Subject: Driverless pallet robot for our warehouse contracts

Hello,

We move pallets inside other firms' warehouses and build our own vehicles. We now need a driverless robot that drives under a loaded pallet on a rack, lifts it, carries it away and sets it down on another rack. We would build 60 a year in our own sheet-metal and machine shop. At that number we will not keep moulds or press tools for it.

The pallets are Euro pallets to EN 13698-1, entered from the 800 mm end. Rack ledges 15 mm thick carry the two outer bottom boards over their full width and hold the pallet's underside 320 mm above the floor. The rack legs leave 950 mm clear. A load weighs up to 600 kg. Its centre of mass may be 0.5 m above the surface that carries it, and 100 mm off centre lengthwise.

Lifting should take no more than 6 s. We want at least 1.3 m/s laden, and a turn on the spot, pallet included, within a 1.6 m circle. The empty robot must stay under 250 kg for our site hoists.

Floors are concrete with dips and joints up to 10 mm deep, and are scrubbed wet. People share the aisles, so ISO 3691-4 applies, and nobody should be able to reach in beneath the raised lifting gear.

One charge must last eight hours. Our docks charge at 48 V through two sprung contacts in the floor, 32 mm apart between centres.

If power fails, the load must stay up. Staff must then be able to lower it by hand and push the robot out of the aisle. Our fitters also want to reach the battery and fuses without dismantling the lifting gear.

Regards,
Fleet engineering

## Design

**What the rack and the load dictate**

1. **Heights.** The pallet's underside is at 320 mm and its openings are 100 mm high, so the lift must start below 420 mm and finish above it. The rest of the robot must pass under the ledges at 305 mm. I set the deck at 290 mm (293 mm over its pads), and the lifting faces at 381 mm lowered and 441 mm raised. The 60 mm stroke takes the pallet 21 mm clear of the ledges.

2. **Loads.** 600 kg of payload and about 200 kg of robot weigh 800 × 9.81 = 7.85 kN. The lift also raises about 29 kg of its own parts: 629 × 9.81 = 6.2 kN.

**Lifting between the bottom boards**

3. **Two beams, not a table.** The ledges cover the outer boards, so a table could bear only on the 145 mm middle board, and a 600 kg load would tip off it. Two beams at x = ±186 mm enter the 227.5 mm openings instead. They are 128 mm wide, and 138 mm over their outer guards, which leaves about 45 mm of room on each side, and their tapered tips help entry. At 1,050 mm long they reach under the end stringers.

4. **Beam section.** Each beam is a folded 3 mm S235 box, open below and 88 mm high. With the load 100 mm off centre, a tip takes 1.77 kN, 275 mm beyond its post: 487 N m / 11,900 mm³ = 41 MPa.

**Four screws on one chain**

5. **Keeping the load up.** Four separately driven screws could jam the carriage if one lagged. Ball screws would run back without a brake. I use four Tr20 × 4 screws in bronze nuts, which lock themselves, and one 06B chain that turns them together.

6. **Lift drive.** Torque is 6,200 N × 0.004 m / (2π × 0.36) = 11 N m. A 1.27 N m motor through 16:1 at 0.9 gives 18 N m. Fifteen turns at 180 rpm take 5 s.

7. **Guiding and end stops.** Four chromed 30 mm posts run in bushed housings and keep side loads off the screws. Switches act 1 mm before each end of the stroke. Each nut meets a collar on its own screw 2 mm past it, so no stopping thrust reaches the frame. The top stop is a dog that meets flank to flank and cannot wedge.

**Grip that grows with the load**

8. **Drive wheels at mid-length.** Wheels 430 mm behind the middle would swing a pallet corner through a 2.2 m circle. At mid-length the pallet's own diagonal sets it: 1,442 mm.

9. **Rockers, not springs.** The spring brakes can hold 1,200 N at the tyres. At a friction of 0.6 that needs 2,000 N of wheel load, about the empty robot's whole weight, so springs that strong would leave its castors next to nothing. Each drive wheel therefore shares a 25 mm steel swing arm with a rear castor. The pivot is 240 mm behind the wheel and 180 mm ahead of the castor's swivel. With the load centred and the castors trailing, the drive wheels carry 29 % of the laden weight going ahead and 25 % going astern.

10. **Following the floor.** The arm swings 2.5° each way, which follows 14 mm at the drive wheel. Rubber buffers end the travel.

11. **Wheel drive.** A 750 W motor and a 20:1 gearbox give 45 N m, or 450 N per 200 mm wheel, and 120 N m for short peaks. Ramps of 1 m/s² need 800 N in all, plus rolling drag. At 143 rpm the robot runs at 1.5 m/s.

12. **Tipping.** The frame stands on the front castors and the pivots. For a centred load alone, the front castors lift at 9.81 × 240 / 863 = 2.7 m/s²; the frame's weight raises this to about 3.4. With the load 100 mm aft it is about 2.3, against 1.5 from the spring brakes. The motors' peaks could reach 3, so the drives need a torque limit.

**A dry core with a clear view out**

13. **Frame.** A 6 mm floor and 4 mm walls plug together by tabs and are then welded. The pedestal seats, top holes and pivot holes are finished after welding, because welding moves them. The top frame, deck and upper covers are aluminium to save weight.

14. **Water.** Folded arches enclose the drive wheels. Welded splash walls part the castor wells from the battery and controls.

15. **People.** A 50 mm slot all round gives two 270° scanners at opposite corners their view. There are four stop buttons. The safety controller reads both wheel encoders and picks the scanner field for driving ahead, astern, turning or docking. A fixed guard inside each beam closes the gap that opens when it rises. Alone it would let a fingertip under the beam's own 3 mm edge, which comes down to 3 mm above the deck. A second guard, of 2 mm sheet welded to the deck, therefore stands round the outside of each beam, 3 mm clear of it.

16. **Energy.** A 48 V, 40 Ah pack holds 1,920 Wh; at an average of 220 W that is 8.7 h. All loads at their rating draw 51 A, behind a 60 A fuse.

17. **Service.** The deck is split along the beams' outlines into two outer plates and a middle hatch. All three lift off with the beams in place, each with its outer guards, and the battery comes out between the beams.

**How the shop makes it**

- Frame, covers, beams, arches and guards: laser-cut, folded where needed. Plain sheet needs no special tools at 60 a year.
- Swing arms: laser-cut plate, with both main bores finished in one set-up.
- Screws, nuts, posts, hubs, pedestals and guide housings: turned; the screws' seats and the posts are then ground.
- Bought: motors, gearboxes, castors, tyres, bearings, chain, sprockets, battery, scanners, drives, controls.

**Cables**

- One braided loom runs along each side wall, tied at bridges cut in the wall, with trim or a grommet at the main edges that cables pass.
- The control panel's buttons and the side panels unplug at plug pairs; the isolator's cables and the aerial's lead are unscrewed.
- The moving pallet sensor leads have loops inside the right beam.

**Order of assembly**

1. Weld, machine and coat the frame; bolt on the front castors.
2. Lower in each arm with its gearbox and motor, and pin it. Fit the stop, rear castor, arch and wheel.
3. Fit servo drives, screws in their pedestals, lift gearbox and chain. Tension the chain.
4. Run on the nuts and pin the stop collars. Set the carriage on gauge blocks, turn each nut up until it bears, and bolt it. The slots in the yokes accept any angle.
5. Fit skirts, lights, scanners, controls, corner covers, looms and panels.
6. Fit top frame, guides, inner guards and beams, then battery, deck with the outer guards, and pads.

**Check against the brief**

- Rack height: met. On a level floor there are 12 mm under the ledges, 39 mm over the lowered beams and 21 mm of lift-off. With the front castors in a 10 mm dip, about 8 mm of lift-off remains at the pallet's end; with the drive wheels and rear castors in one, about 5 mm.
- Rack width: met. 860 mm over the side stop buttons, against 950 mm.
- 600 kg, high and off centre: met by the beams, 41 MPa against a yield of 235. Yokes, swing arms and floor welds have still to be calculated; tipping to be tested.
- Lift time: met, 5 s plus short ramps, against 6 s. Speed: met on a dry floor, 1.5 m/s; whether a wet one allows 1.3 m/s is to be tested.
- Turning circle: met, 1,442 mm with the pallet.
- Mass: estimated at 200 kg, against 250; to be added up part by part and weighed.
- 10 mm dips: met at the drive wheels, 14 mm; castors crossing sharp joints are to be tested. From a standstill at a full 10 mm edge, the front pair needs 0.75 × 2,970 = 2,200 N and the tyres grip with 1,400 N: not met. The joints' width must be asked, and the castors' mounting changed to suit. The charging contacts are the lowest point, at 23 mm.
- Wet floors: to be tested with spray from below, as the floor is open under the battery and may need a cover there.
- ISO 3691-4: to be tested, each stop device included.
- Reach beneath the lifting gear: met. The outer guards stand up to 365 mm and the raised beams' edges are at 353 mm, an overlap of 12 mm. The 3 mm slot between them is too narrow for a fingertip.
- Eight hours: 8.7 h by calculation with a new pack, to be tested.
- Charging at 48 V: the contacts match the 32 mm centres; whether the docks reach them, 23 mm above the floor, is to be tested.
- Load held without power: met by the self-locking thread, with a lead angle of 4° against a friction angle of 7°.
- Lowering by hand: not met safely under a raised pallet, and to be tested. A spanner on the gearbox shaft does it while a key releases the brake.
- Pushing: to be tested. The key's supply has its own cells, and the brakes release only while the key is held, the stop buttons are out and the wheels stay under 0.3 m/s.
- Battery and fuses: met, but only with no pallet on the beams.
- 60 a year without moulds or press tools: met.

**What I accept or must change**

- Going astern, 1 m/s² needs a friction of 0.40, and the spring brakes use all of 0.6; with the load 100 mm forward, both need about a fifth more. Braking ahead with that load is worst, as it leans off the drive wheels: about 0.5 and 0.8, so the spring brakes would slide. A wet floor may call for gentler ramps. Scanner fields and top speed must be set from stopping distances measured in the wet with the worst load, which may cost speed.
- Under a raised pallet the hatch cannot come off, so the winding screw must be reached through a side wall window, by an arm beneath the descending carriage. A winding shaft must lead from the gearbox to the outside; its route has to be worked out.
- A pallet more than 45 mm out of line strikes an outer guard before the beam, and may bend its 2 mm wall. The guards' ends need a stiffer nose.
- The frame stands on four points, so a twisted floor shifts load between them. One front castor hanging in a dip halves the load on one drive wheel; braking in that state has to be worked out.
- The battery's margin is small and will shrink with age. Below 1,760 Wh it no longer lasts eight hours and must be replaced, though only 8 % of its capacity has gone by then: the bay has no room for a pack with enough in reserve. It must be enlarged, or denser cells found.

**Still open**

- Not yet in the model below: winding shaft, battery reserve, castor mounting, guard noses, torque limit, wet-floor speed and fields.
- All of them hold up its release.

design.py (build123d, millimetres) builds the pieces and their assembly, and ends with product, the parts list, where each made piece names the folder of its shop programs. Its other words: bodies: what moves as one, the first standing still; joins: how the copies of a body hold; joints: a tree, each at 0 in the pose drawn; stops: copies that meet at the end of a range; couples: gears, screws, belts and cables; rolls: how it runs on the floor; order: each copy with the way it comes from, and how far; show: about six seconds of the product at work; along: threaded on before the wire is fixed; carries: the load of its use; yearly: how many are made in a year; spec: the ratings, loads, sizes and flows of such a product; drives: what moves each axis; tools: tool points with their payload; harnesses: wires and cables with their ends, holds and runs, cut to length. Part 1 of 5:

FILE: design.py
"""Under-ride pallet robot with two lift beams. x across, y from the panel end to the far end, z up."""
import math
from collections import namedtuple

from build123d import *


# ---- Skin
HALF_L, HALF_W = 650, 428
NOSE_IN, NOSE_OUT, CORNER_Y, SIDE_Y = 190, 241, 560, 402  # the blue corners in plan
WAIST_X, WAIST_Y = 400, 374
SKIRT_Z, SILL_Z, SLOT_Z0, SLOT_Z1, CREASE_Z, DECK_Z = 42, 45, 112, 162, 244, 290
LEAN = 23  # the covers fall back by this above the crease
SKIN_T, DECK_T, PAD_T, SEAM, RELIEF = 2, 3, 3, 0.25, 0.5
COVER_TOP = DECK_Z - DECK_T - 0.5
CHEEK_Y = 545
PANEL_X, PANEL_Y, PANEL_DROP, SILL_Y = 186, 542, 80, 632
WINDOW_X, WINDOW_Z, WINDOW_TOP = (221, 295), 185, (215, 224)
RANGER_X, RANGER_DOWN = 287, 15
PANEL_ROW = 57  # down the slope
AERIAL_X, STOP_X, BUTTON_X, LOCK_X, START_ROW, RESET_ROW = -116, 92, 140, 174, 37, 88
ISOLATOR_GRID, PLUG_Z, SILL_HOLE = 52, 186, (0, 68)
SIDE_STOP = (83, 240)
SIDE_SCREWS = [(-355, 222), (355, 222)]
SKIRT_SCREWS = [(207, 631), (262, 619), (330, 586), (409, 425)]
COVER_FOOT, COVER_SCREWS = 20, [(202, 588), (202, 556), (416, 455)]  # from below, so that a cover comes off under the deck
CAMERA_Y, CAMERA_H, CAMERA_PORT = 580, 28, (52, 22)  # in the front panel
SILL_SCREWS = [(-150, -535), (0, -535), (150, -535)]
LEDGE_X, LEDGE_Y, LEDGE_L, LEDGE_PITCH = 384, 240, 220, 180
LEDGE_SCREWS = [s * LEDGE_Y + v * LEDGE_PITCH / 2 for s in (-1, 1) for v in (-1, 1)]
PAD_X, SIDE_PAD, CORNER_PAD, MIDDLE_PAD, END_PAD = 345, (76, 564), (76, 166), (156, 494), (156, 160)
CORNER_PAD_Y, END_PAD_Y = 466, 449
SIDE_PAD_SCREWS = [(22, y) for y in (-250, -82, 82, 250)]
CORNER_PAD_SCREWS = [(22, -50), (22, 50), (-18, 50)]
MIDDLE_PAD_SCREWS = [(0, -236), (0, 236)]
END_PAD_SCREWS = [(0, -69), (0, 69)]
DECK_SCREWS = [(x, y) for x in (-250, -95, 95, 250) for y in (-518, 518)] + [(-96, 0), (96, 0)]
CAP, CAP_D, SPINE_D, SPINE_T = (312, 335), 46, 40, 2
BEAM_X, BEAM_L, BEAM_W, BEAM_TIP, BEAM_TAPER, BEAM_H, BEAM_T, BEAM_TOP = 186, 1050, 128, 80, 155, 88, 3, 381
BEAM_GRID, POST_Y, EYE_Y, EYE_SCREW_Y, EYE_X = (60, 90), 215, 450, 422, -39
BEAM_PAD, POST_WAY = (98, 116), (102, 120)  # the guards lift off over the beam plates
DECK_GAP, DECK_LEDGE = 1, (-4, 14)  # the deck is parted along the beams' outlines, on ledges of the top frame
GUARD_T, GUARD_H, GUARD_GAP, GUARD_SCREWS = 1.5, 72, 2, [(0, -508), (20, 0), (0, 508)]
OUTER_T, OUTER_H, OUTER_GAP = 2, 75, 3  # the guards outside the beams, welded to the deck

# ---- Frame
FLOOR_Z, FLOOR_T, WALL_T, SHELF_T, STAY_T, PLATE_T, BAY_T, TOP_T = 42, 6, 4, 4, 5, 8, 12, 8
CORE_X, CORE_Y, CORE_CUT, BAY_Y, WELL_X = 373, 510, 64, 266, 160
FRAME_TOP = DECK_Z - DECK_T - TOP_T
APRON_Z, SHELF_Z = SLOT_Z0 - SKIN_T - SHELF_T, SLOT_Z1 - SHELF_T
GUSSET_X, GUSSET_L = 157, 96
TAB_W, TAB_PLAY, PILLAR_SPIGOT = 30, 0.3, 12  # the frame is plugged together before it is welded
PILLAR_D, PILLAR_HEAD, PILLAR_HEAD_H = 24, 32, 20
SPLASH_X = WELL_X - 2  # the castors' wells end here
FOOT_TAB, WALL_TAB_Z, LEDGE_TAB_X, BAY_TABS = 220, 190, 100, (190, 335)
TOP_SCREWS = [(x, 288) for x in (180, 248, 316)]
ARCH_R, HATCH_Y, HATCH_Z, HATCH_SCREWS = 104, 126, (44, 141), [(y, z) for y in (-116, 116) for z in (58, 92)]  # a wheel comes off through the side wall
ARCH_X, ARCH_Y, ARCH_TOP, ARCH_CUT, ARCH_SCREW = 309, 112, 220, 62, (340, 124)  # the housing that keeps its spray out of the lift bay
SERVICE_WAYS = [(125, 245), (284, 342), (368, 430)]  # behind the covers: to the screws, the chain and the looms
STOP_WAY, STOP_TRIM_Y, STOP_PAIR = (20, 105, 218, 260), 176, (-40, 224)  # a side stop button comes off with its panel and a plug pair
CLIP_X, CLIP_ROWS = 115, (-532, -550)  # the isolator's cables are clamped to the shelf
BEARER_W, BEARER_Y = 32, (1 - CORE_Y, 3 - BAY_Y)
TRUNK_Z, SIDE_TIES, END_TIES = 265, (-400, -300, -220, -120, 0, 140, 220, 300, 400), (-260, -160, -60, 20, 60, 160, 260)  # the looms
POST_TIE, PANEL_PAIR = (150, 228), (-50, -526, SLOT_Z1 + 6)
CROSS_Z, CROSS_TIES, GROMMET_AT = 254, (-100, 0, 100), (238, 240)  # on the bulkheads
STRIP_Z, END_STRIP, SIDE_STRIP = 150, 560, 800  # light strips

# ---- Running gear
WHEEL_D, WHEEL_W, TRACK, RIM_D, WEB_T, HUB_PCD, HUB_PILOT = 200, 50, 680, 160, 12, 48, 28
AXLE_Z, BAND_T, TYRE_FIT, SHOULDER_D, SHOULDER_T = WHEEL_D / 2, 3, 0.1, 165, 3  # the rim is knurled under the tyre's band
ARM_X, ARM_T, PIVOT_Y, PIVOT_Z, PIN_D, SWING = 282, 25, -240, 78, 20, 2.5
ARM_MID, LUG_GAP, BOSS_D, BOSS_SEAT = ARM_X + ARM_T / 2, 2, 42, 36
LUG_X = (ARM_X - LUG_GAP - PLATE_T, CORE_X - WALL_T - PLATE_T)
BOSS_L = LUG_X[1] - LUG_GAP - ARM_X
GEAR_D, GEAR_GRID, MOTOR_FACE, FLANGE_X = 80, 74, 222, 343
NOSE_Y, NOSE_Z, TAIL_Y, TAIL_Z, BELLY_Z = 168, (79, 103), -346, (66, 108), 50
BUFFER_Y, BUFFER_H, BUFFER_STUD = 150, 20, 10
BRIDGE_Z, BRIDGE_T, BRIDGE_LEG, BRIDGE_SPAN = sum(NOSE_Z) - FLOOR_Z, 20, 16, ARM_T + 6  # the nose's buffers work between the floor and this bridge
SADDLE_T, SADDLE_HEEL, SADDLE_SCREWS = 12, -278, [(0, -295), (0, -318)]
KEEPER_SCREWS = [(-14, 20), (14, 20)]
Castor = namedtuple("Castor", "at d tread height trail plate grid plate_t bolt race")
FRONT_CASTOR = Castor((260, 430), 100, 35, 133, 35, (130, 104), (105, 80), 9, 10, 82)
REAR_CASTOR = Castor((ARM_MID, -420), 80, 26, TAIL_Z[1], 30, (85, 100), (60, 80), 6, 8, 70)
BAY_Z, REAR_BAY_T = FRONT_CASTOR.height + BAY_T, 6

# ---- Lift
STROKE, OVERRUN, SCREW_X, SCREW_D, LEAD, JOURNAL = 60, 2, 110, 20, 4, 15  # Tr20 x 4, ISO 2904
LIFT_TURN, OVER_TURN = 360 * STROKE / LEAD, 360 * OVERRUN / LEAD
PEDESTAL_Z, PEDESTAL_D, FLANGE_D, FLANGE_T, FLANGE_PCD = FLOOR_Z - 1, 52, 78, 8, 64
CONE_Z, COLLAR_Z, FOOT_BEARING_Z, FOOT_BEARING, SEAL = 145, 170, 58, (12, 32, 10), (34, 44, 7)
LINKS, SPROCKET_Y, BEARING_FIT, SEAT_FIT, FOOT_FIT, SLIP_FIT = 170, 105, 0.012, 0.035, 0.015, 0.012  # chain 06B-1, ISO 606; journal m5, seats P7 and M7, slip fits g6
YOKE_Z, YOKE_T, YOKE_W, YOKE_L = 195, 20, 60, 420
NUT_D, NUT_FLANGE, NUT_T, NUT_NECK, NUT_PCD = 30, 55, 10, 15, 43
NUT_HOLES, NUT_SLOT, NUT_SEAT, NUT_SINK = 8, 6, 10, 3  # the yoke's slots span from one hole to the next, so a nut is bolted at any angle, and so at any height
DOG_H, DOG_W, DOG_GAP = 3, 8, 0.5  # at the top a dog on the screw's collar meets one on the nut flank to flank, so nothing wedges
STOP_Z, STOP_D, STOP_T, STOP_BORE = YOKE_Z + NUT_NECK + STROKE + OVERRUN + DOG_GAP, 29, 12.5, 15
STOP_PIN, STOP_PIN_L, STOP_PIN_Z = 5, 28, 7.5
POST_D, POST_SPIGOT, POST_FIT, BEAM_PAD_T = 30, (20, 12), 0.04, 12
POST_Z = YOKE_Z + YOKE_T
POST_TOP = BEAM_TOP - BEAM_T - BEAM_PAD_T
GUIDE_Z = DECK_Z - DECK_T
GUIDE_LOW, GUIDE_HIGH, GUIDE_SPIGOT, GUIDE_FLOAT = -TOP_T, POST_TOP - 2 * OVERRUN - GUIDE_Z, 44, 2
LIFT_AXIS_Z, LIFT_FACE = 40, 55
TENSION_GRID, TAKE_UP, GEAR_FOOT_GRID = (60, 120), (-4, 22), (50, 50)  # takes up 39 mm of chain, four pitches
LIFT_GEAR_W, PUSH_Y, PUSH_Z, PUSH_W, PUSH_L = 70, 145, 64, 24, 40  # the jack screw pushes the gearbox along the slots
SWITCH_X, SWITCH_Y, SWITCH_GAP, FLAG_W, FLAG_T = 152, 259, 2, 24, 12
SWITCH_Z = (YOKE_Z - FLAG_T + 1, YOKE_Z + STROKE - 1)  # the flag's leading edge trips each 1 mm before its end of the stroke

# ---- Electrics
BATTERY, BATTERY_Y = (230, 212, 225), -388  # lifts out between the beams
FOAM_Y, FOAM_L, FOAM_T = 80, 44, 12  # squeezed by 2 under the deck bearer
BOARD_AT, BOARD, BOARD_GRID, BOARD_T, SPACER_H = (244, 376), (100, 140), (90, 130), 2, 10
BLADE_FUSES = [(-31, 30), (-10, 30), (11, 30), (27, -55)]  # on the power board
FUSE_AT, FUSE_PITCH, CONTACTOR_AT, CONTACTOR_PITCH = (235, 482), 80, (337, 405), 66
SERVO_AT, SERVO, SERVO_GRID = (215, 130), (80, 140, 44), (56, 130)
CHARGER_Y, CHARGER_GRID, CHARGE_FUSE_Y = -130, (84, 36), -20
TRAY_Y, TRAY, TRAY_GRID, DIN_L, DIN_SCREW_X = 390, (290, 190), (270, 170), 280, 132
TRAY_Z = FLOOR_Z + SPACER_H
DIN_Z = TRAY_Z + WALL_T
SCANNER_AT, SCANNER_Z = (380, 528), 205
SCANNER_BACK = (sum(SCANNER_AT) - CORE_X - CORE_Y + CORE_CUT) / math.sqrt(2)  # to the frame's cut corner
SCANNER_SCREWS = [(-24, 28), (24, 28), (0, -20)]
SCANNER_FIXINGS = [(-22, 28), (22, 28)]
SCANNER_BEND = 6  # inside radius of the bracket
LAMP_X, LAMP_Y, LAMP_H, LAMP_DIP = 256, 585, 44, 10
RESERVE, RESERVE_AT, RESERVE_PITCH = (130, 32, 60), (-15, 74), 144  # on the electronics plate
FEED_X, FEED_Y, MOUNT_X, BEAM_TIES = 30, 45, 280, [(-EYE_X, 310), (32, 120)]  # for the pallet sensors
FEED_THROUGHS = [(-FEED_X, -FEED_Y), (FEED_X, FEED_Y)]

# ---- Rubber-lined P-clip, from its data sheet
CLIP_D = 7  # cable diameter
CLIP_W = 12  # width of the steel band
CLIP_T = 0.8  # thickness of the band
CLIP_LINER = 1.5  # thickness of the rubber under the band
CLIP_BEND = 1.5  # inner radius of the upper leg's bend
CLIP_HOLE = 5.3  # screw hole
CLIP_HX = 12  # from the cable's axis to the screw
CLIP_END = 18  # from the cable's axis to the legs' end
CLIP_RUN = 4.36  # straight rubber on the lower leg
CLIP_ARC = 278  # how far the rubber goes round the loop
CLIP_WIDE = 14.4  # width over the rubber
CLIP_AXIS, CLIP_LEGS = CLIP_D / 2 + CLIP_LINER + CLIP_T, 2 * CLIP_T + 0.2

# ---- Flanged composite bush, from its data sheet
BUSH_BORE = 20  # shaft diameter
BUSH_OD = 23  # housing bore
BUSH_L = 11.5  # length in all, flange included
BUSH_FLANGE = 30  # flange diameter
BUSH_WALL = 1.5  # wall and flange thickness
BUSH_CH = 0.6  # length of the 20 degree lead-in outside

# ---- Taper roller bearing 30202, from its data sheet
TAPER_BORE = 15  # bore
TAPER_OD = 35  # outside diameter
TAPER_T = 11.75  # width in all, back to back
TAPER_B = 11  # width of the inner ring
TAPER_CW = 10  # width of the outer ring
TAPER_RI = 0.6  # inner ring: corner radius at the back, smallest
TAPER_RO = 0.6  # outer ring: corner radius at the back, smallest
TAPER_ROLLER = 4.7  # roller diameter, middle
TAPER_N = 14  # rollers
TAPER_ANGLE = 13.134  # outer raceway from the axis
TAPER_LEAN = 11.067  # roller axis from the shaft's axis
TAPER_APEX = -57.987  # height where the cones meet
TAPER_S = 65.118  # from there to the roller's middle

# ---- Sprocket 06B-1, from its data sheet
SPROCKET_PITCH = 9.525  # chain pitch
SPROCKET_ROLLER = 6.35  # chain roller diameter
SPROCKET_N = 15  # teeth
SPROCKET_T = 5.3  # tooth width
SPROCKET_PCD = 45.81  # pitch diameter
SPROCKET_OD = 49.7  # diameter over the tips
SPROCKET_BORE = 16  # bore
SPROCKET_HUB = 34  # hub diameter
SPROCKET_L = 25  # overall length, teeth and hub
SPROCKET_KEY = 5  # keyway width; 0 for a pilot bore
SPROCKET_KEY_TOP = 10.3  # keyway's floor from the bore's axis
SPROCKET_SCREW = 5  # set screw thread; 0 for a pilot bore
CHAIN_Z = COLLAR_Z - SPROCKET_T / 2

UP = (Align.CENTER, Align.CENTER, Align.MIN)
CUT = Mode.SUBTRACT


# ---------------------------------------------------------------- Features that many pieces share
def four(*points):
    """Each point in all four quarters: near left, near right, far left, far right."""
    return [(sx * x, sy * y) for sy in (-1, 1) for sx in (-1, 1) for x, y in points]


def grid(size, at=(0, 0)):
    return [(at[0] + x, at[1] + y) for x, y in four((size[0] / 2, size[1] / 2))]


def ring(d, count, start=45):
    return [(d / 2 * math.cos(a), d / 2 * math.sin(a)) for a in (math.radians(start + 360 * k / count) for k in range(count))]


def both_sides(half):
    return half + [(-x, y) for x, y in half[::-1]]


def all_round(quarter):
    return both_sides([(x, -y) for x, y in quarter] + quarter[::-1])


def slab(points, thickness, plane=Plane.XY, r=0, mode=Mode.ADD):
    """Extrudes an outline, its corners rounded by r."""
    with BuildSketch(plane) as outline:
        Polygon(*points, align=None)
        if r:
            fillet(outline.vertices(), r)
    extrude(outline.sketch, amount=thickness, dir=plane.z_dir, mode=mode)


def block(x, y, z, r=0, mode=Mode.ADD):
    """Extrudes a rectangle between two sizes on each axis."""
    slab([(x[0], y[0]), (x[1], y[0]), (x[1], y[1]), (x[0], y[1])], z[1] - z[0], Plane.XY.offset(z[0]), r, mode)


def bosses(points, d, height, plane=Plane.XY, mode=Mode.ADD):
    with BuildSketch(plane) as circles:
        with Locations(*points):
            Circle(d / 2)
    extrude(circles.sketch, amount=height, mode=mode)


def holes(points, d, depth, plane=Plane.XY):
    bosses(points, d, depth, plane, CUT)


def around(points, size):
    return [(x - size[0] / 2, x + size[0] / 2, y - size[1] / 2, y + size[1] / 2) for x, y in points]


def windows(boxes, depth, plane=Plane.XY, r=8):
    """Cuts openings, each given as left, right, bottom, top."""
    with BuildSketch(plane) as openings:
        for u0, u1, v0, v1 in boxes:
            with Locations(((u0 + u1) / 2, (v0 + v1) / 2)):
                RectangleRounded(abs(u1 - u0), abs(v1 - v0), r)
    extrude(openings.sketch, amount=depth, mode=CUT)


def turned(profile, plane=Plane.XY, mode=Mode.ADD):
    """Revolves a profile of (diameter, z) about the plane's z."""
    with BuildSketch(Plane(plane.origin, plane.x_dir, -plane.y_dir)) as section:
        Polygon(*[(d / 2, z) for d, z in profile], align=None)
    revolve(section.sketch, Axis(plane.origin, plane.z_dir), mode=mode)


def hexagon(flats, z0, z1, mode=Mode.ADD):
    slab(ring(flats / math.cos(math.pi / 6), 6, 0), z1 - z0, Plane.XY.offset(z0), mode=mode)


CLEAR = {4: 4.5, 5: 5.5, 6: 6.6, 8: 9, 10: 11}  # ISO 273 medium
CLINCH_HOLE = 5.4  # for an M4 self-clinching nut


def countersinks(points, size, top, depth):
    """Holes for ISO 10642 heads."""
    head, hole = 2.24 * size, CLEAR[size]
    for x, y in points:
        turned([(0, 0), (head, 0), (hole, (hole - head) / 2), (hole, -depth), (0, -depth)], Plane((x, y, top)), CUT)


Side = namedtuple("Side", "start end way inward meets bent")


def folded(t, inside, *facets, r=None, seams=()):
    """Sheet metal from the corners of its outer faces; the metal of the first lies toward the point inside.
    Each facet is a flange on the first earlier one that shares an edge with it; at other shared edges the earlier laps the later.
    seams: pairs of facets that meet in an open corner, to be welded."""
    r = r or t
    loops = [[Vector(p) for p in facet] for facet in facets]
    sides = lambda loop: list(zip(loop, loop[1:] + loop[:1]))
    normal = lambda loop: sum((a.cross(b) for a, b in sides(loop)), Vector()).normalized()
    if normal(loops[0]).dot(Vector(inside) - loops[0][0]) > 0:
        loops[0].reverse()
    bends = []
    for j in range(1, len(loops)):
        i, a, b = next((i, a, b) for i in range(j) for a, b in sides(loops[i]) if a in loops[j] and b in loops[j] and (i, j) not in seams)
        if (a, b) in sides(loops[j]):
            loops[j].reverse()
        bends.append((i, j))
    normals, trimmed = [normal(loop) for loop in loops], {}
    for i, loop in enumerate(loops):
        lines = []
        for a, b in sides(loop):
            inward = normals[i].cross(b - a).normalized()
            j = next((j for j, other in enumerate(loops) if (b, a) in sides(other)), None)
            bent, back = (i, j) in bends or (j, i) in bends, 0
            if j is not None:
                angle = math.radians(normals[i].get_angle(normals[j]))
                seam = t * math.tan(angle / 2) + SEAM if (min(i, j), max(i, j)) in seams else (t * math.sin(angle) + SEAM) * (i > j)
                back = (r + t * (inward.dot(normals[j]) < 0)) * math.tan(angle / 2) if bent else seam
            lines.append(Side(a + inward * back, b + inward * back, (b - a).normalized(), inward, j, bent))
        corners = [[p.end - p.way * RELIEF, q.start + q.way * RELIEF] if p.way.dot(q.way) > 0.95 and p.bent != q.bent
                   else [p.start + p.way * ((q.start - p.start).dot(q.inward) / p.way.dot(q.inward))] for p, q in zip(lines[-1:] + lines, lines)]
        for k, (a, b) in enumerate(sides(corners)):
            trimmed[i, lines[k].meets] = (a[-1] + lines[k].way * RELIEF * lines[k - 1].bent, b[0] - lines[k].way * RELIEF * lines[(k + 1) % len(lines)].bent)
        plane = Plane(lines[0].start, lines[0].way, normals[i])
        slab([tuple(plane.to_local_coords(p))[:2] for p in sum(corners, [])], -t, plane)
    for i, j in bends:
        (a, b), (d, c) = trimmed[i, j], trimmed[j, i]
        way = (b - a).normalized()
        start, end = max(0, (c - a).dot(way)), min((b - a).length, (d - a).dot(way))
        axis = normals[i].cross(normals[j]).normalized()
        with BuildSketch(Plane(a, way, way.cross(normals[i]))) as edge:
            Polygon((start, -t), (end, -t), (end, 0), (start, 0), align=None)
        revolve(edge.sketch, Axis(a + normals[i] * (-r - t if axis.dot(way) > 0 else r), axis), normals[i].get_angle(normals[j]))


def level(points, z):
    return [(x, y, z) for x, y in points]


def upright(a, b, z0, z1):
    return [(*a, z0), (*b, z0), (*b, z1), (*a, z1)]


def across(half, path):
    """The facets of a strip that is 2 x half wide in x and follows a path of (y, z)."""
    return [[(-half, *a), (half, *a), (half, *b), (-half, *b)] for a, b in zip(path, path[1:])]


# ---------------------------------------------------------------- Skin
SLANT = math.atan2(HALF_L - CORNER_Y, HALF_W - NOSE_OUT)
SLOPE = Plane((0, -PANEL_Y, DECK_Z), (1, 0, 0), (0, -1, 1))  # the panel's face
FASCIA = Plane((0, -PANEL_Y - PANEL_DROP, PLUG_Z), (1, 0, 0), (0, -1, 0))  # its upright band


def corner_plan(end=0, side=0):
    """A blue corner in plan, from the nose to the waist, set in at the end and at the side."""
    return [(NOSE_IN + side, HALF_L - end), (NOSE_OUT - end * math.tan(SLANT / 2), HALF_L - end),
            (HALF_W - side, CORNER_Y - end / math.cos(SLANT) + side * math.tan(SLANT)), (HALF_W - side, SIDE_Y + side / 2), (WAIST_X - side, WAIST_Y + side / 2)]


def core_plan(gap=0):
    """The frame's cut corner in plan, from the side to the end."""
    return [(CORE_X + gap, CORE_Y - CORE_CUT + gap / 2), (CORE_X - CORE_CUT + gap / 2, CORE_Y + gap)]


def near(points):
    return [(x, -y) for x, y in points]


def ranger_plane(hand=1):
    """On the leaning facet of a near corner cover, at its range sensor."""
    along, out = Vector(hand * math.cos(SLANT), math.sin(SLANT)), Vector(hand * math.sin(SLANT), -math.cos(SLANT))
    down = (out * LEAN + Vector(0, 0, CREASE_Z - COVER_TOP)).normalized()
    x, y = corner_plan(LEAN)[1]
    return Plane(Vector(hand * x, -y, COVER_TOP) + along * ((RANGER_X - x) / math.cos(SLANT)) + down * RANGER_DOWN, along, down.cross(along) * hand)


def make_corner_cover_right():
    a, b, c, d, e = near(corner_plan())
    a1, b1, c1 = near(corner_plan(LEAN))[:3]
    z0, z1, z2, foot, tab = SLOT_Z1, CREASE_Z, COVER_TOP, COVER_FOOT, (HALF_W, -474)
    cheek = (NOSE_IN, -CHEEK_Y)
    notch = [(*tab, z0), (*tab, z0 + 5), (HALF_W, tab[1] - 2, z0 + 5), (HALF_W, tab[1] - 2, z0)]
    with BuildPart() as cover:
        folded(SKIN_T, (0, 0, z1), upright(b, c, z0, z1), upright(a, b, z0, z1),
               [(*c, z0), (*c, z1), (*c1, z2), (*d, z2), (*d, z0), *notch], upright(d, e, z0, z2),
               [(*a, z0), (*a, z1), (*a1, z2), (*cheek, z2), (*cheek, z0)],
               [(*b, z1), (*c, z1), (*c1, z2), (*b1, z2)], [(*a, z1), (*b, z1), (*b1, z2), (*a1, z2)],
               level([d, tab, (HALF_W - foot, tab[1]), (HALF_W - foot, d[1] - 10)], z0),
               level([a, cheek, (NOSE_IN + foot, cheek[1]), (NOSE_IN + foot, a[1] + 30)], z0))
        slab([(WINDOW_X[0], WINDOW_Z), (NOSE_OUT + 2, WINDOW_Z), (NOSE_OUT + 2, WINDOW_TOP[0]), (WINDOW_X[0], WINDOW_TOP[0])], -10, Plane.XZ.offset(HALF_L), mode=CUT)
        run = (WINDOW_X[1] - NOSE_OUT) / math.cos(SLANT)
        slab([(0, WINDOW_Z), (run, WINDOW_Z), (run, WINDOW_TOP[1]), (5, WINDOW_TOP[0]), (0, WINDOW_TOP[0])], -10, Plane(b, (math.cos(SLANT), math.sin(SLANT)), (math.sin(SLANT), -math.cos(SLANT))), mode=CUT)
        holes([(0, 0)], 12.2, -SKIN_T, ranger_plane())
        holes(near(COVER_SCREWS), CLINCH_HOLE, SKIN_T, Plane.XY.offset(z0))
    return cover.part


def mirrored(part):
    with BuildPart() as other_hand:
        mirror(part, Plane.YZ)
    return other_hand.part


def make_corner_cover_left():
    return mirrored(make_corner_cover_right())


def make_corner_window_right():
    b, lap = near(corner_plan(SKIN_T))[1], 9
    a, c = (WINDOW_X[0] - lap, b[1]), (WINDOW_X[1] + lap, b[1] + (WINDOW_X[1] + lap - b[0]) * math.tan(SLANT))
    with BuildPart() as pane:
        folded(SKIN_T, (0, 0, WINDOW_Z), upright(b, c, WINDOW_Z - lap, WINDOW_TOP[1] + lap), upright(a, b, WINDOW_Z - lap, WINDOW_TOP[1] + lap), r=16)
    return pane.part


def make_corner_window_left():
    return mirrored(make_corner_window_right())


def make_corner_skirt_right():
    rim = near([(NOSE_IN, CORE_Y + 1), *corner_plan()])
    with BuildPart() as skirt:
        folded(SKIN_T, (0, 0, 0), level(rim + near([(CORE_X + 1, WAIST_Y), *core_plan(1)]), SLOT_Z0), *[upright(a, b, SKIRT_Z, SLOT_Z0) for a, b in zip(rim[1:], rim[2:])],
               [(*rim[1], SKIRT_Z), (*rim[1], SLOT_Z0), (NOSE_IN, 22 - HALF_L, SLOT_Z0 - 22), (NOSE_IN, 22 - HALF_L, SKIRT_Z)])
        holes(near(SKIRT_SCREWS), 5.5, -SKIN_T, Plane.XY.offset(SLOT_Z0))
        holes(near(COVER_SCREWS), 8, -SKIN_T, Plane.XY.offset(SLOT_Z0))  # for the driver
    return skirt.part


def make_corner_skirt_left():
    return mirrored(make_corner_skirt_right())


def make_end_sill():
    with BuildPart() as sill:
        folded(SKIN_T, (0, 0, 0), *across(PANEL_X, [(-CORE_Y - 1, SLOT_Z0), (-SILL_Y, SLOT_Z0), (-SILL_Y, SILL_Z), (15 - SILL_Y, SILL_Z)]))
        holes(SILL_SCREWS, 5.5, -SKIN_T, Plane.XY.offset(SLOT_Z0))
    return sill.part


def make_side_sill():
    with BuildPart() as sill:
        folded(SKIN_T, (0, 0, 0), *across(WAIST_Y - 2, [(-CORE_X - SKIN_T - 1, SLOT_Z0), (-WAIST_X, SLOT_Z0), (-WAIST_X, SILL_Z), (15 - WAIST_X, SILL_Z)]))
        holes([(x, -LEDGE_X) for x in LEDGE_SCREWS], 5.5, -SKIN_T, Plane.XY.offset(SLOT_Z0))
        holes([SILL_HOLE], 16, -SKIN_T, Plane.XZ.offset(WAIST_X))
    return sill.part


def end_panel():
    front = -PANEL_Y - PANEL_DROP
    folded(SKIN_T, (0, 0, 0), *across(PANEL_X, [(-PANEL_Y, DECK_Z), (front, DECK_Z - PANEL_DROP), (front, SLOT_Z1 + 1), (front + 14, SLOT_Z1 + 1)]))
    holes([(STOP_X, -PANEL_ROW), (BUTTON_X, -RESET_ROW)], 22.3, -SKIN_T, SLOPE)  # IEC 60947-5-1
    holes([(AERIAL_X, -PANEL_ROW)], 19.2, -SKIN_T, SLOPE)
    holes([(-LOCK_X, -PANEL_ROW), (LOCK_X, -PANEL_ROW)], 10, -SKIN_T, SLOPE)


def make_front_panel():
    with BuildPart() as panel:
        end_panel()
        windows(around([(0, 0)], CAMERA_PORT), -SKIN_T, FASCIA)
    return panel.part


def make_camera_window():
    with BuildPart() as pane:
        slab(all_round([(CAMERA_PORT[0] / 2 + 10, CAMERA_PORT[1] / 2 + 6)]), SKIN_T, r=3)
    return pane.part


def make_control_panel():
    with BuildPart() as panel:
        end_panel()
        holes([(0, 0)], 16, -SKIN_T, FASCIA)
        holes([(BUTTON_X, -START_ROW)], 19.2, -SKIN_T, SLOPE)
        holes([(0, -PANEL_ROW)], 53, -SKIN_T, SLOPE)
        holes(grid((ISOLATOR_GRID, ISOLATOR_GRID), (0, -PANEL_ROW)), CLEAR[4], -SKIN_T, SLOPE)
    return panel.part


def make_side_panel_right():
    face = Plane.XZ.offset(WAIST_X)
    with BuildPart() as panel:
        folded(SKIN_T, (0, 0, 0), *across(WAIST_Y - 2, [(16 - WAIST_X, COVER_TOP), (-WAIST_X, COVER_TOP), (-WAIST_X, SLOT_Z1), (16 - WAIST_X, SLOT_Z1)]))
        holes([SIDE_STOP], 22.3, -SKIN_T, face)
        holes(SIDE_SCREWS, 5.5, -SKIN_T, face)
    return panel.part


def make_side_panel_left():
    return mirrored(make_side_panel_right())


PAD_SCREWS = ([(s * (PAD_X + x), y) for s in (-1, 1) for x, y in SIDE_PAD_SCREWS] + four(*[(PAD_X + x, CORNER_PAD_Y - y) for x, y in CORNER_PAD_SCREWS])
              + MIDDLE_PAD_SCREWS + [(x, s * END_PAD_Y + y) for s in (-1, 1) for x, y in END_PAD_SCREWS])
GUARD_FIXINGS = [(s * (BEAM_X + x), y) for s in (-1, 1) for x, y in GUARD_SCREWS]
SPINE_SCREWS = [(0, -CAP[1]), (0, CAP[1])]
POSTS, JACKS = four((BEAM_X, POST_Y)), four((SCREW_X, POST_Y))
BEAM_SLANT = math.atan2(BEAM_W - BEAM_TIP, 2 * BEAM_TAPER)


def beam_plan(inset=0):
    """A beam's tip and knee in plan, set in all round."""
    knee = inset * math.tan(BEAM_SLANT / 2)
    return [(BEAM_TIP / 2 - inset * math.tan(math.pi / 4 - BEAM_SLANT / 2), BEAM_L / 2 - inset), (BEAM_W / 2 - inset, BEAM_L / 2 - BEAM_TAPER - knee)]


def make_deck():
    """Lies outside a beam, and lifts off past it: to the boards and the fuses."""
    tip, knee = [(BEAM_X + x, y) for x, y in beam_plan(-DECK_GAP)]
    half = [knee, tip, (NOSE_IN, tip[1]), *corner_plan(LEAN)]
    with BuildPart() as deck:
        slab(near(half) + half[::-1], DECK_T, r=3)
        holes([(x, y) for x, y in DECK_SCREWS + PAD_SCREWS if x > BEAM_X], 6, DECK_T)
        holes([CAP, *near([CAP])], CAP_D + 3, DECK_T)
    return deck.part


def make_deck_hatch():
    """Lifts out between the beams: to the battery, the chain's tensioner and the controls."""
    tip, knee = [(BEAM_X - x, y) for x, y in beam_plan(-DECK_GAP)]
    edge = NOSE_IN - 2 * SEAM
    with BuildPart() as hatch:
        slab(all_round([(edge, PANEL_Y - 3), (edge, tip[1]), tip, knee]), DECK_T, r=2)
        holes([(x, y) for x, y in DECK_SCREWS + PAD_SCREWS if abs(x) < BEAM_X], 6, DECK_T)
        holes(SPINE_SCREWS, SPINE_D / 2 + 1, DECK_T)
    return hatch.part


def grip_pad(size, screws, corner):
    with BuildPart() as pad:
        with BuildSketch() as outline:
            Rectangle(*size)
            chamfer(outline.vertices(), corner)
        extrude(amount=PAD_T)
        holes(screws, 10.5, PAD_T)  # the heads bear on the deck
    return pad.part


def make_side_pad():
    return grip_pad(SIDE_PAD, SIDE_PAD_SCREWS, 10)


def make_corner_pad():
    return grip_pad(CORNER_PAD, CORNER_PAD_SCREWS, 10)


def make_middle_pad():
    return grip_pad(MIDDLE_PAD, MIDDLE_PAD_SCREWS, 16)


def make_end_pad():
    return grip_pad(END_PAD, END_PAD_SCREWS, 16)


BEAM_SCREWS = grid(BEAM_GRID, (0, -POST_Y)) + grid(BEAM_GRID, (0, POST_Y))


def beam_box(t, height, inset=0):
    """An open box with the beam's plan."""
    plan = all_round(beam_plan(inset))
    walls = [upright(a, b, height, 0) for a, b in zip(plan, plan[1:] + plan[:1])]
    folded(t, (0, 0, height), level(plan, 0), *[walls[k] for k in (1, 5, 3, 7, 0, 2, 4, 6)], seams=[(i, k) for i in (0, 3, 4) for k in (5, 6, 7, 8)])  # without the welds that fill the seams


def beam():
    """A folded box, open below, that enters the 227.5 x 100 openings of an EN 13698-1 pallet."""
    beam_box(BEAM_T, -BEAM_H)
    countersinks(BEAM_SCREWS + [(0, -EYE_SCREW_Y), (0, EYE_SCREW_Y)], 4, 0, BEAM_T)


def make_lift_beam_left():
    with BuildPart() as part:
        beam()
    return part.part


def make_lift_beam_right():
    with BuildPart() as part:
        beam()
        edge = BEAM_TIP / 2 + (BEAM_L / 2 - EYE_Y) * math.tan(BEAM_SLANT)
        for s in (-1, 1):  # the pallet sensors look up through these
            with Locations(Location((-edge, s * EYE_Y, 0), -s * math.degrees(BEAM_SLANT))):
                Box(30, 28, 20, mode=CUT)
    return part.part


def make_beam_guard():
    """Stands on the top frame inside a beam, and closes the gap under it through the whole stroke."""
    with BuildPart() as guard:
        beam_box(GUARD_T, GUARD_H, BEAM_T + GUARD_GAP)
        windows(around([(0, -POST_Y), (0, POST_Y)], POST_WAY), GUARD_T)
        holes(FEED_THROUGHS, 19, GUARD_T)
        holes(GUARD_SCREWS, 6.5, GUARD_T)
    return guard.part


def outer_guard(side, end):
    """Stands on the deck round one side of a beam, and overlaps the raised beam's edge."""
    tip, knee = [(BEAM_X + side * x, y) for x, y in beam_plan(-OUTER_GAP - OUTER_T)]
    half = [(end, tip[1]), tip, knee]
    plan = near(half) + half[::-1]
    with BuildPart() as guard:
        folded(OUTER_T, (BEAM_X, 0, 0), *[upright(a, b, 0, OUTER_H) for a, b in zip(plan, plan[1:])])
    return guard.part


def make_deck_guard():
    return outer_guard(1, NOSE_IN)


def make_hatch_guard():
    return outer_guard(-1, NOSE_IN - 2 * SEAM)


SPINE_CAP = [(SPINE_D - 2, SPINE_T), (SPINE_D, SPINE_T - 1), (SPINE_D, 0), (SPINE_D / 2, 0), (SPINE_D / 2, 0.7 - DECK_T), (SPINE_D / 2 - 1, 0.2 - DECK_T)]


def make_spine_cap():
    """Clamps the deck's middle, and stays below the pads."""
    with BuildPart() as cap:
        turned([(0, SPINE_T), *SPINE_CAP, (0, SPINE_CAP[-1][1])])
        countersinks([(0, 0)], 8, SPINE_T, SPINE_T + DECK_T)
    return cap.part


# ---------------------------------------------------------------- Frame
SERVOS = [(-SERVO_AT[0], -SERVO_AT[1]), (SERVO_AT[0], -SERVO_AT[1]), SERVO_AT]
SERVO_SCREWS = [p for at in SERVOS for p in grid(SERVO_GRID, at)]
PEDESTAL_SCREWS = [(x + u, y + v) for x, y in JACKS for u, v in ring(FLANGE_PCD, 4)]
GUIDE_SCREWS = [(x + u, y + v) for x, y in POSTS for u, v in ring(FLANGE_PCD, 4)]
TENSION_SCREWS = grid(TENSION_GRID, (0, SPROCKET_Y))
CHARGER_SCREWS = grid(CHARGER_GRID, (0, CHARGER_Y))
TRAY_SCREWS = grid(TRAY_GRID, (0, TRAY_Y))
CHARGE_FUSE_SCREWS = [(s * FUSE_PITCH / 2, CHARGE_FUSE_Y) for s in (-1, 1)]
INNER_X = CORE_X - WALL_T
CABLE_WAY, NOTCH_X, NOTCH_Z = (160, 290, 175, 250), INNER_X - 36, 232  # in the end walls and the bulkheads


def tabs(centres, size, mode=Mode.ADD):
    """Tabs, or the slots that take them."""
    with Locations(*centres):
        Box(*[v + TAB_PLAY * (mode == CUT) for v in size], mode=mode)


PEDESTAL_SEAT, PUSH_TAB = FLANGE_D + 0.2, (PUSH_W - 8, PLATE_T, FLOOR_T)
BRIDGE_FEET = [s * (BRIDGE_SPAN + BRIDGE_LEG) / 2 for s in (-1, 1)]
BRIDGE_SCREWS = [(s * ARM_MID + x, BUFFER_Y) for s in (-1, 1) for x in BRIDGE_FEET]


def make_floor_plate():
    wheel_way = [(CORE_X + 5, 98), (ARCH_X + 3, 98), (ARCH_X + 3, 66), (ARM_X - 18, 66)]
    with BuildPart() as floor:
        slab(all_round([(WELL_X, CORE_Y + 5), (WELL_X, BAY_Y + 10), (CORE_X + 5, BAY_Y + 10), *wheel_way]), -FLOOR_T, r=4)
        windows([(-82, 82, BATTERY_Y - 70, BATTERY_Y + 70)], -FLOOR_T, r=15)
        windows([(-34, 34, CHARGER_Y - 26, CHARGER_Y + 26)], -FLOOR_T, r=3)
        tabs(level(four((FOOT_TAB, BAY_Y + WALL_T / 2)), -FLOOR_T / 2), (TAB_W, WALL_T, FLOOR_T), CUT)
        tabs(level(four((GUSSET_X + PLATE_T / 2, FOOT_TAB)) + four(*[(x + PLATE_T / 2, FOOT_TAB) for x in LUG_X])[:4], -FLOOR_T / 2), (PLATE_T, TAB_W, FLOOR_T), CUT)
        tabs([(0, PUSH_Y + PLATE_T / 2, -FLOOR_T / 2)], PUSH_TAB, CUT)
        holes(BRIDGE_SCREWS, CLEAR[8], -FLOOR_T)
        holes(JACKS, PEDESTAL_SEAT, PEDESTAL_Z - FLOOR_Z)  # milled after welding
        holes(PEDESTAL_SCREWS + TENSION_SCREWS + CHARGER_SCREWS, 5, -FLOOR_T)
        holes(SERVO_SCREWS + TRAY_SCREWS + CHARGE_FUSE_SCREWS + four(ARCH_SCREW), 4, -FLOOR_T)
    return floor.part


def strip_screws(length):
    return [(x, STRIP_Z) for x in (8 - length / 2, length / 2 - 8)]


STRIP_LEAD = 50  # from each end of a light strip to its lead


def tie_bridges(places, depth, plane, z=TRUNK_Z):
    windows([(u - 4, u + 4, z + v - 2, z + v + 2) for u in places for v in (-6, 6)], depth, plane, 1)


def make_side_wall():
    end = CORE_Y - CORE_CUT
    with BuildPart() as wall:
        slab(both_sides([(BAY_Y + 10, FLOOR_Z), (end, APRON_Z - 12), (end, FRAME_TOP)]), WALL_T, Plane.YZ)
        with BuildSketch(Plane.YZ):
            SlotCenterToCenter(2 * AXLE_Z, 2 * ARCH_R, rotation=90)
        extrude(amount=WALL_T, mode=CUT)
        windows([(s * a, s * b, *CABLE_WAY[2:]) for s in (-1, 1) for a, b in SERVICE_WAYS] + [STOP_WAY], WALL_T, Plane.YZ)
        holes([(PIVOT_Y, PIVOT_Z)], PIN_D + 6, WALL_T, Plane.YZ)  # for the reamer and the pivot pin
        holes([(PIVOT_Y + y, PIVOT_Z + z) for z, y in KEEPER_SCREWS], 7, WALL_T, Plane.YZ)
        tabs([(WALL_T / 2, s * (BAY_Y + WALL_T / 2), WALL_TAB_Z) for s in (-1, 1)], (WALL_T, WALL_T, TAB_W), CUT)
        tabs([(WALL_T / 2, s * LEDGE_Y, APRON_Z + SHELF_T / 2) for s in (-1, 1)], (WALL_T, TAB_W, SHELF_T), CUT)
        tie_bridges(SIDE_TIES, WALL_T, Plane.YZ)
        holes(SIDE_SCREWS + HATCH_SCREWS + strip_screws(SIDE_STRIP), 4, WALL_T, Plane.YZ)
        holes([(s * (SIDE_STRIP / 2 - STRIP_LEAD), STRIP_Z + 3) for s in (-1, 1)], 14, WALL_T, Plane.YZ)
    return wall.part


def make_wheel_cover():
    with BuildPart() as cover:
        block((-HATCH_Y, HATCH_Y), HATCH_Z, (0, SKIN_T), 4)
        holes(HATCH_SCREWS, CLEAR[4], SKIN_T)
    return cover.part


def make_wheel_arch():
    low = FLOOR_Z + SKIN_T
    rim = both_sides([(ARCH_Y, low), (ARCH_Y, ARCH_TOP - ARCH_CUT), (ARCH_Y - ARCH_CUT, ARCH_TOP)])
    band = [[(ARCH_X, *a), (ARCH_X, *b), (INNER_X - 1, *b), (INNER_X - 1, *a)] for a, b in zip(rim, rim[1:])]
    feet = [level([(ARCH_X + 10, s * ARCH_Y), (INNER_X - 1, s * ARCH_Y), (INNER_X - 1, s * (ARCH_Y + 20)), (ARCH_X + 10, s * (ARCH_Y + 20))], low) for s in (1, -1)]
    band[0].append(feet[0][0])
    band[-1].insert(2, feet[1][0])
    with BuildPart() as arch:
        folded(SKIN_T, (INNER_X, 0, AXLE_Z), [(ARCH_X, *p) for p in rim], *band, *feet, seams=[(1, 2), (2, 3), (3, 4), (4, 5)])
        windows([(-49, 49, 0, AXLE_Z + 58)], SKIN_T, Plane.YZ.offset(ARCH_X))  # the gearbox rises and falls in this
        holes(four(ARCH_SCREW)[1::2], 5.5, SKIN_T, Plane.XY.offset(FLOOR_Z))
    return arch.part


def corner_wall(hand):
    """The outside of the end wall's wing, at the height of the scanner's base."""
    out = Vector(hand, -1).normalized()
    return Plane(Vector(hand * SCANNER_AT[0], -SCANNER_AT[1], SCANNER_Z) - out * SCANNER_BACK, (1, hand, 0), out)


def make_end_wall():
    (x1, y1), (x0, y0) = near(core_plan())
    low, face = APRON_Z - 2, Plane.XZ.offset(CORE_Y)  # the castors swing under the ends
    middle = [(x, y0, z) for x, z in both_sides([(SPLASH_X, FLOOR_Z), (SPLASH_X, low), (x0, low), (x0, FRAME_TOP)])]
    with BuildPart() as wall:
        folded(WALL_T, (0, 0, 0), middle, *[upright((s * x0, y0), (s * (x1 - 3), y1 - 3), low, FRAME_TOP) for s in (-1, 1)])
        windows([(-140, 140, *CABLE_WAY[2:])] + [(s * CABLE_WAY[0], s * CABLE_WAY[1], *CABLE_WAY[2:]) for s in (-1, 1)], -WALL_T, face)
        tabs([(s * LEDGE_TAB_X, WALL_T / 2 - CORE_Y, z + SHELF_T / 2) for s in (-1, 1) for z in (APRON_Z, SHELF_Z)], (TAB_W, WALL_T, SHELF_T), CUT)
        tabs([(s * BAY_TABS[0], WALL_T / 2 - CORE_Y, BAY_Z - BAY_T / 2) for s in (-1, 1)], (TAB_W, WALL_T, BAY_T), CUT)
        tie_bridges(END_TIES, -WALL_T, face)
        tie_bridges((-POST_TIE[0], POST_TIE[0]), -WALL_T, face, POST_TIE[1])
        holes(strip_screws(END_STRIP), 4, -WALL_T, face)
        holes([(STRIP_LEAD - END_STRIP / 2, STRIP_Z + 3)], 14, -WALL_T, face)
        windows([(-22, 22, -36, -8)], -WALL_T, corner_wall(-1), 5)
        holes(SCANNER_FIXINGS, 4, -WALL_T, corner_wall(-1))
    return wall.part


BULKHEAD_FACE = Plane.XZ.offset(-BAY_Y)


def bulkhead(bay_t):
    outline = both_sides([(INNER_X, FLOOR_Z), (INNER_X, NOTCH_Z), (NOTCH_X, NOTCH_Z), (NOTCH_X, FRAME_TOP), (WELL_X, FRAME_TOP), (WELL_X, FRAME_TOP - 12),
                          (BEARER_W / 2, FRAME_TOP - 12), (BEARER_W / 2, FRAME_TOP)])
    folded(WALL_T, (0, HALF_L, 0), [(x, BAY_Y, z) for x, z in outline],
           *[level([(s * WELL_X, BAY_Y), (s * NOTCH_X, BAY_Y), (s * NOTCH_X, BAY_Y + 34), (s * WELL_X, BAY_Y + 34)], FRAME_TOP) for s in (-1, 1)])
    middle = BAY_Y + WALL_T / 2
    tabs([(s * FOOT_TAB, middle, FLOOR_Z - FLOOR_T / 2) for s in (-1, 1)], (TAB_W, WALL_T, FLOOR_T))
    tabs([(s * (CORE_X - WALL_T / 2), middle, WALL_TAB_Z) for s in (-1, 1)], (WALL_T, WALL_T, TAB_W))
    tabs([(s * x, middle, BAY_Z - bay_t / 2) for s in (-1, 1) for x in BAY_TABS], (TAB_W, WALL_T, bay_t), CUT)
    windows([(-60, 60, 75, 145)], -WALL_T, BULKHEAD_FACE)
    tie_bridges(CROSS_TIES, -WALL_T, BULKHEAD_FACE, CROSS_Z)
    holes([(s * x, y) for s in (-1, 1) for x, y in TOP_SCREWS], 4, -WALL_T, Plane.XY.offset(FRAME_TOP))  # tapped after welding


def make_front_bulkhead():
    with BuildPart() as wall:
        bulkhead(BAY_T)
        windows([(-105, 105, 170, 235)], -WALL_T, BULKHEAD_FACE)
        windows([(SWITCH_X - 6.2, SWITCH_X + 6.2, z - 9, z + 9) for z in SWITCH_Z], -WALL_T, BULKHEAD_FACE, 6)
    return wall.part


def make_rear_bulkhead():
    with BuildPart() as wall:
        bulkhead(REAR_BAY_T)
        holes([GROMMET_AT], 24, -WALL_T, BULKHEAD_FACE)
        windows([(s * (ARM_X - LUG_GAP), s * (ARM_X + ARM_T + 3), BELLY_Z, TAIL_Z[1] + 5) for s in (-1, 1)], -WALL_T, BULKHEAD_FACE, 2)  # for the arms
    return wall.part


BOARD_SCREWS = grid(BOARD_GRID, BOARD_AT)
FUSE_SCREWS = [(FUSE_AT[0] + s * FUSE_PITCH / 2, FUSE_AT[1]) for s in (-1, 1)]
CONTACTOR_SCREWS = [(CONTACTOR_AT[0], CONTACTOR_AT[1] + s * CONTACTOR_PITCH / 2) for s in (-1, 1)]


def corner_bay(t):
    y0, y1, cut = BAY_Y + WALL_T, CORE_Y - WALL_T, CORE_CUT - 1
    slab([(SPLASH_X, y0), (INNER_X, y0), (INNER_X, y1 - cut), (INNER_X - cut, y1), (SPLASH_X, y1)], t)
    tabs(level([(x, y0 - WALL_T / 2) for x in BAY_TABS] + [(BAY_TABS[0], y1 + WALL_T / 2)], t / 2), (TAB_W, WALL_T, t))
    holes([CAP], PILLAR_SPIGOT + TAB_PLAY, t)
    holes(BOARD_SCREWS, 4, t)


def make_castor_plate():
    with BuildPart() as plate:
        corner_bay(BAY_T)
        holes(grid(FRONT_CASTOR.grid, FRONT_CASTOR.at), FRONT_CASTOR.bolt, BAY_T)
    return plate.part


def make_equipment_shelf():
    with BuildPart() as shelf:
        corner_bay(REAR_BAY_T)
        holes(FUSE_SCREWS + CONTACTOR_SCREWS, 4, REAR_BAY_T)
    return shelf.part


def make_splash_wall():
    """Welded all round, it shuts a castor's well off from the controls or the battery."""
    with BuildPart() as wall:
        block((0, SKIN_T), (BAY_Y + WALL_T, CORE_Y - WALL_T), (FLOOR_Z, BAY_Z - 3))
    return wall.part


def end_ledge(z, middle):
    """The outline that the aprons and shelves share: round the frame's end, just inside the skin."""
    rim = corner_plan(5, 5)
    slab(near(both_sides([(rim[0][0], middle), *rim, (CORE_X, rim[-1][1]), *core_plan()])), SHELF_T, Plane.XY.offset(z))
    tabs([(s * LEDGE_TAB_X, WALL_T / 2 - CORE_Y, z + SHELF_T / 2) for s in (-1, 1)], (TAB_W, WALL_T, SHELF_T))


def make_apron():
    plane = Plane.XY.offset(APRON_Z)
    with BuildPart() as apron:
        end_ledge(APRON_Z, SILL_Y - 5)
        windows([(s * a, s * b, *y) for s in (-1, 1) for a, b, y in ((12, 180, (-610, -550)), (194, 300, (-597, -525)))], SHELF_T, plane)
        holes(four(COVER_SCREWS[-1])[:2], 8, SHELF_T, plane)  # for the driver
        holes(four(*SKIRT_SCREWS)[:8] + SILL_SCREWS, 4, SHELF_T, plane)
    return apron.part


PANEL_FEET = [(s * LOCK_X, y) for s in (-1, 1) for y in (-548, -530)]
LAMP_FEET = [(s * LAMP_X + x, 20 - LAMP_Y) for s in (-1, 1) for x in (-16, 16)]
CAMERA_FEET = [(x, 20 - CAMERA_Y) for x in (-16, 16)]
CLIP_SCREWS = [(CLIP_X, y + s * CLIP_HX) for y, s in zip(CLIP_ROWS, (1, -1))]


def make_sensor_shelf():
    plane = Plane.XY.offset(SHELF_Z)
    with BuildPart() as shelf:
        end_ledge(SHELF_Z, PANEL_Y + PANEL_DROP - 5)
        with BuildSketch(plane):  # the scanner hangs through this bay
            with Locations(Location((-SCANNER_AT[0], -SCANNER_AT[1]), 225) * Location((20, 0))):
                SlotCenterToCenter(40, 82)
        extrude(amount=SHELF_T, mode=CUT)
        holes(four(*SKIRT_SCREWS)[:8] + SILL_SCREWS, 14, SHELF_T, plane)  # for the driver, to the screws below
        holes(four(*COVER_SCREWS)[:2 * len(COVER_SCREWS)], 5.5, SHELF_T, plane)
        holes(PANEL_FEET + LAMP_FEET + CAMERA_FEET, 4, SHELF_T, plane)
        holes(CLIP_SCREWS, 5, SHELF_T, plane)
    return shelf.part


def make_sill_ledge():
    with BuildPart() as ledge:
        block((-LEDGE_L / 2, LEDGE_L / 2), (5 - WAIST_X, -CORE_X), (0, SHELF_T))
        tabs([(0, WALL_T / 2 - CORE_X, SHELF_T / 2)], (TAB_W, WALL_T, SHELF_T))
        holes([(s * LEDGE_PITCH / 2, -LEDGE_X) for s in (-1, 1)], 4, SHELF_T)
    return ledge.part

def make_pivot_lug():
    back, toe, foot, top = -BAY_Y - PIVOT_Y, 45, FLOOR_Z - PIVOT_Z, BAY_Z - PIVOT_Z
    with BuildPart() as lug:
        slab([(back + 8, foot), (toe, foot), (toe, 20), (back + 12, top), (back, top), (back, foot + 8)], PLATE_T)
        tabs([(-FOOT_TAB - PIVOT_Y, foot - FLOOR_T / 2, PLATE_T / 2)], (TAB_W, FLOOR_T, PLATE_T))
        holes([(0, 0)], PIN_D, PLATE_T)
        holes([(y, z) for z, y in KEEPER_SCREWS], 5, PLATE_T)
    return lug.part


def make_gusset():
    """Leads a lift screw's load from the floor into the bulkhead and the castor plate."""
    toe = BAY_Y - GUSSET_L
    with BuildPart() as gusset:
        slab([(toe, FLOOR_Z), (BAY_Y - 8, FLOOR_Z), (BAY_Y, FLOOR_Z + 8), (BAY_Y, BAY_Z), (BAY_Y - 8, BAY_Z), (toe + 36, FLOOR_Z + 36), (toe, FLOOR_Z + 10)], PLATE_T, Plane.YZ)
        tabs([(PLATE_T / 2, FOOT_TAB, FLOOR_Z - FLOOR_T / 2)], (PLATE_T, TAB_W, FLOOR_T))
    return gusset.part


def tapped_end(size, z, way, depth):
    """The profile of a blind tapped hole, from its floor out to its mouth at z."""
    core = {6: 5, 8: 6.8, 10: 8.5}[size]
    return [(0, z + way * (depth + 6 + 0.3 * core)), (core, z + way * (depth + 6)), (core, z + way * depth), (size, z + way * depth), (size, z)]


PILLAR_H = FRAME_TOP - BAY_Z
PILLAR = [(PILLAR_HEAD - 1, PILLAR_H), (PILLAR_HEAD, PILLAR_H - 0.5), (PILLAR_HEAD, PILLAR_H - PILLAR_HEAD_H), (PILLAR_D, PILLAR_H - PILLAR_HEAD_H - 6),
          (PILLAR_D, 0.5), (PILLAR_D - 1, 0), (PILLAR_SPIGOT, 0), (PILLAR_SPIGOT, -4.5), (PILLAR_SPIGOT - 1, -5)]


def make_pillar():
    """Props the top frame on a head with 400 mm2 of seat, and takes a long-shank M10 lifting eye in place of its cap screw."""
    with BuildPart() as pillar:
        turned(tapped_end(10, PILLAR_H, -1, 20) + PILLAR + [(4, PILLAR[-1][1]), (0, PILLAR[-1][1] + 3.5)])
    return pillar.part


DECK_CAP = [(CAP_D - 2, 4), (CAP_D, 3), (CAP_D, 0), (18, 0), (18, -6.5), (17, -7)]


def make_deck_cap():
    with BuildPart() as cap:
        turned([(0, 4), *DECK_CAP, (0, -7)])
        countersinks([(0, 0)], 10, 4, 11)
    return cap.part


TOP_BAYS = [(-352, 352, -175, -13), (-352, 352, 13, 175), (-295, -BEARER_W / 2, 302, 502), (BEARER_W / 2, 295, 302, 502), (-295, 295, -502, -302),
            (BEAM_W / 2 - BEAM_X, BEAM_X - BEAM_W / 2, -400, -274),  # the battery lifts out here
            (BEAM_X, 316, -502, -362)]  # for a hand, to the fuses
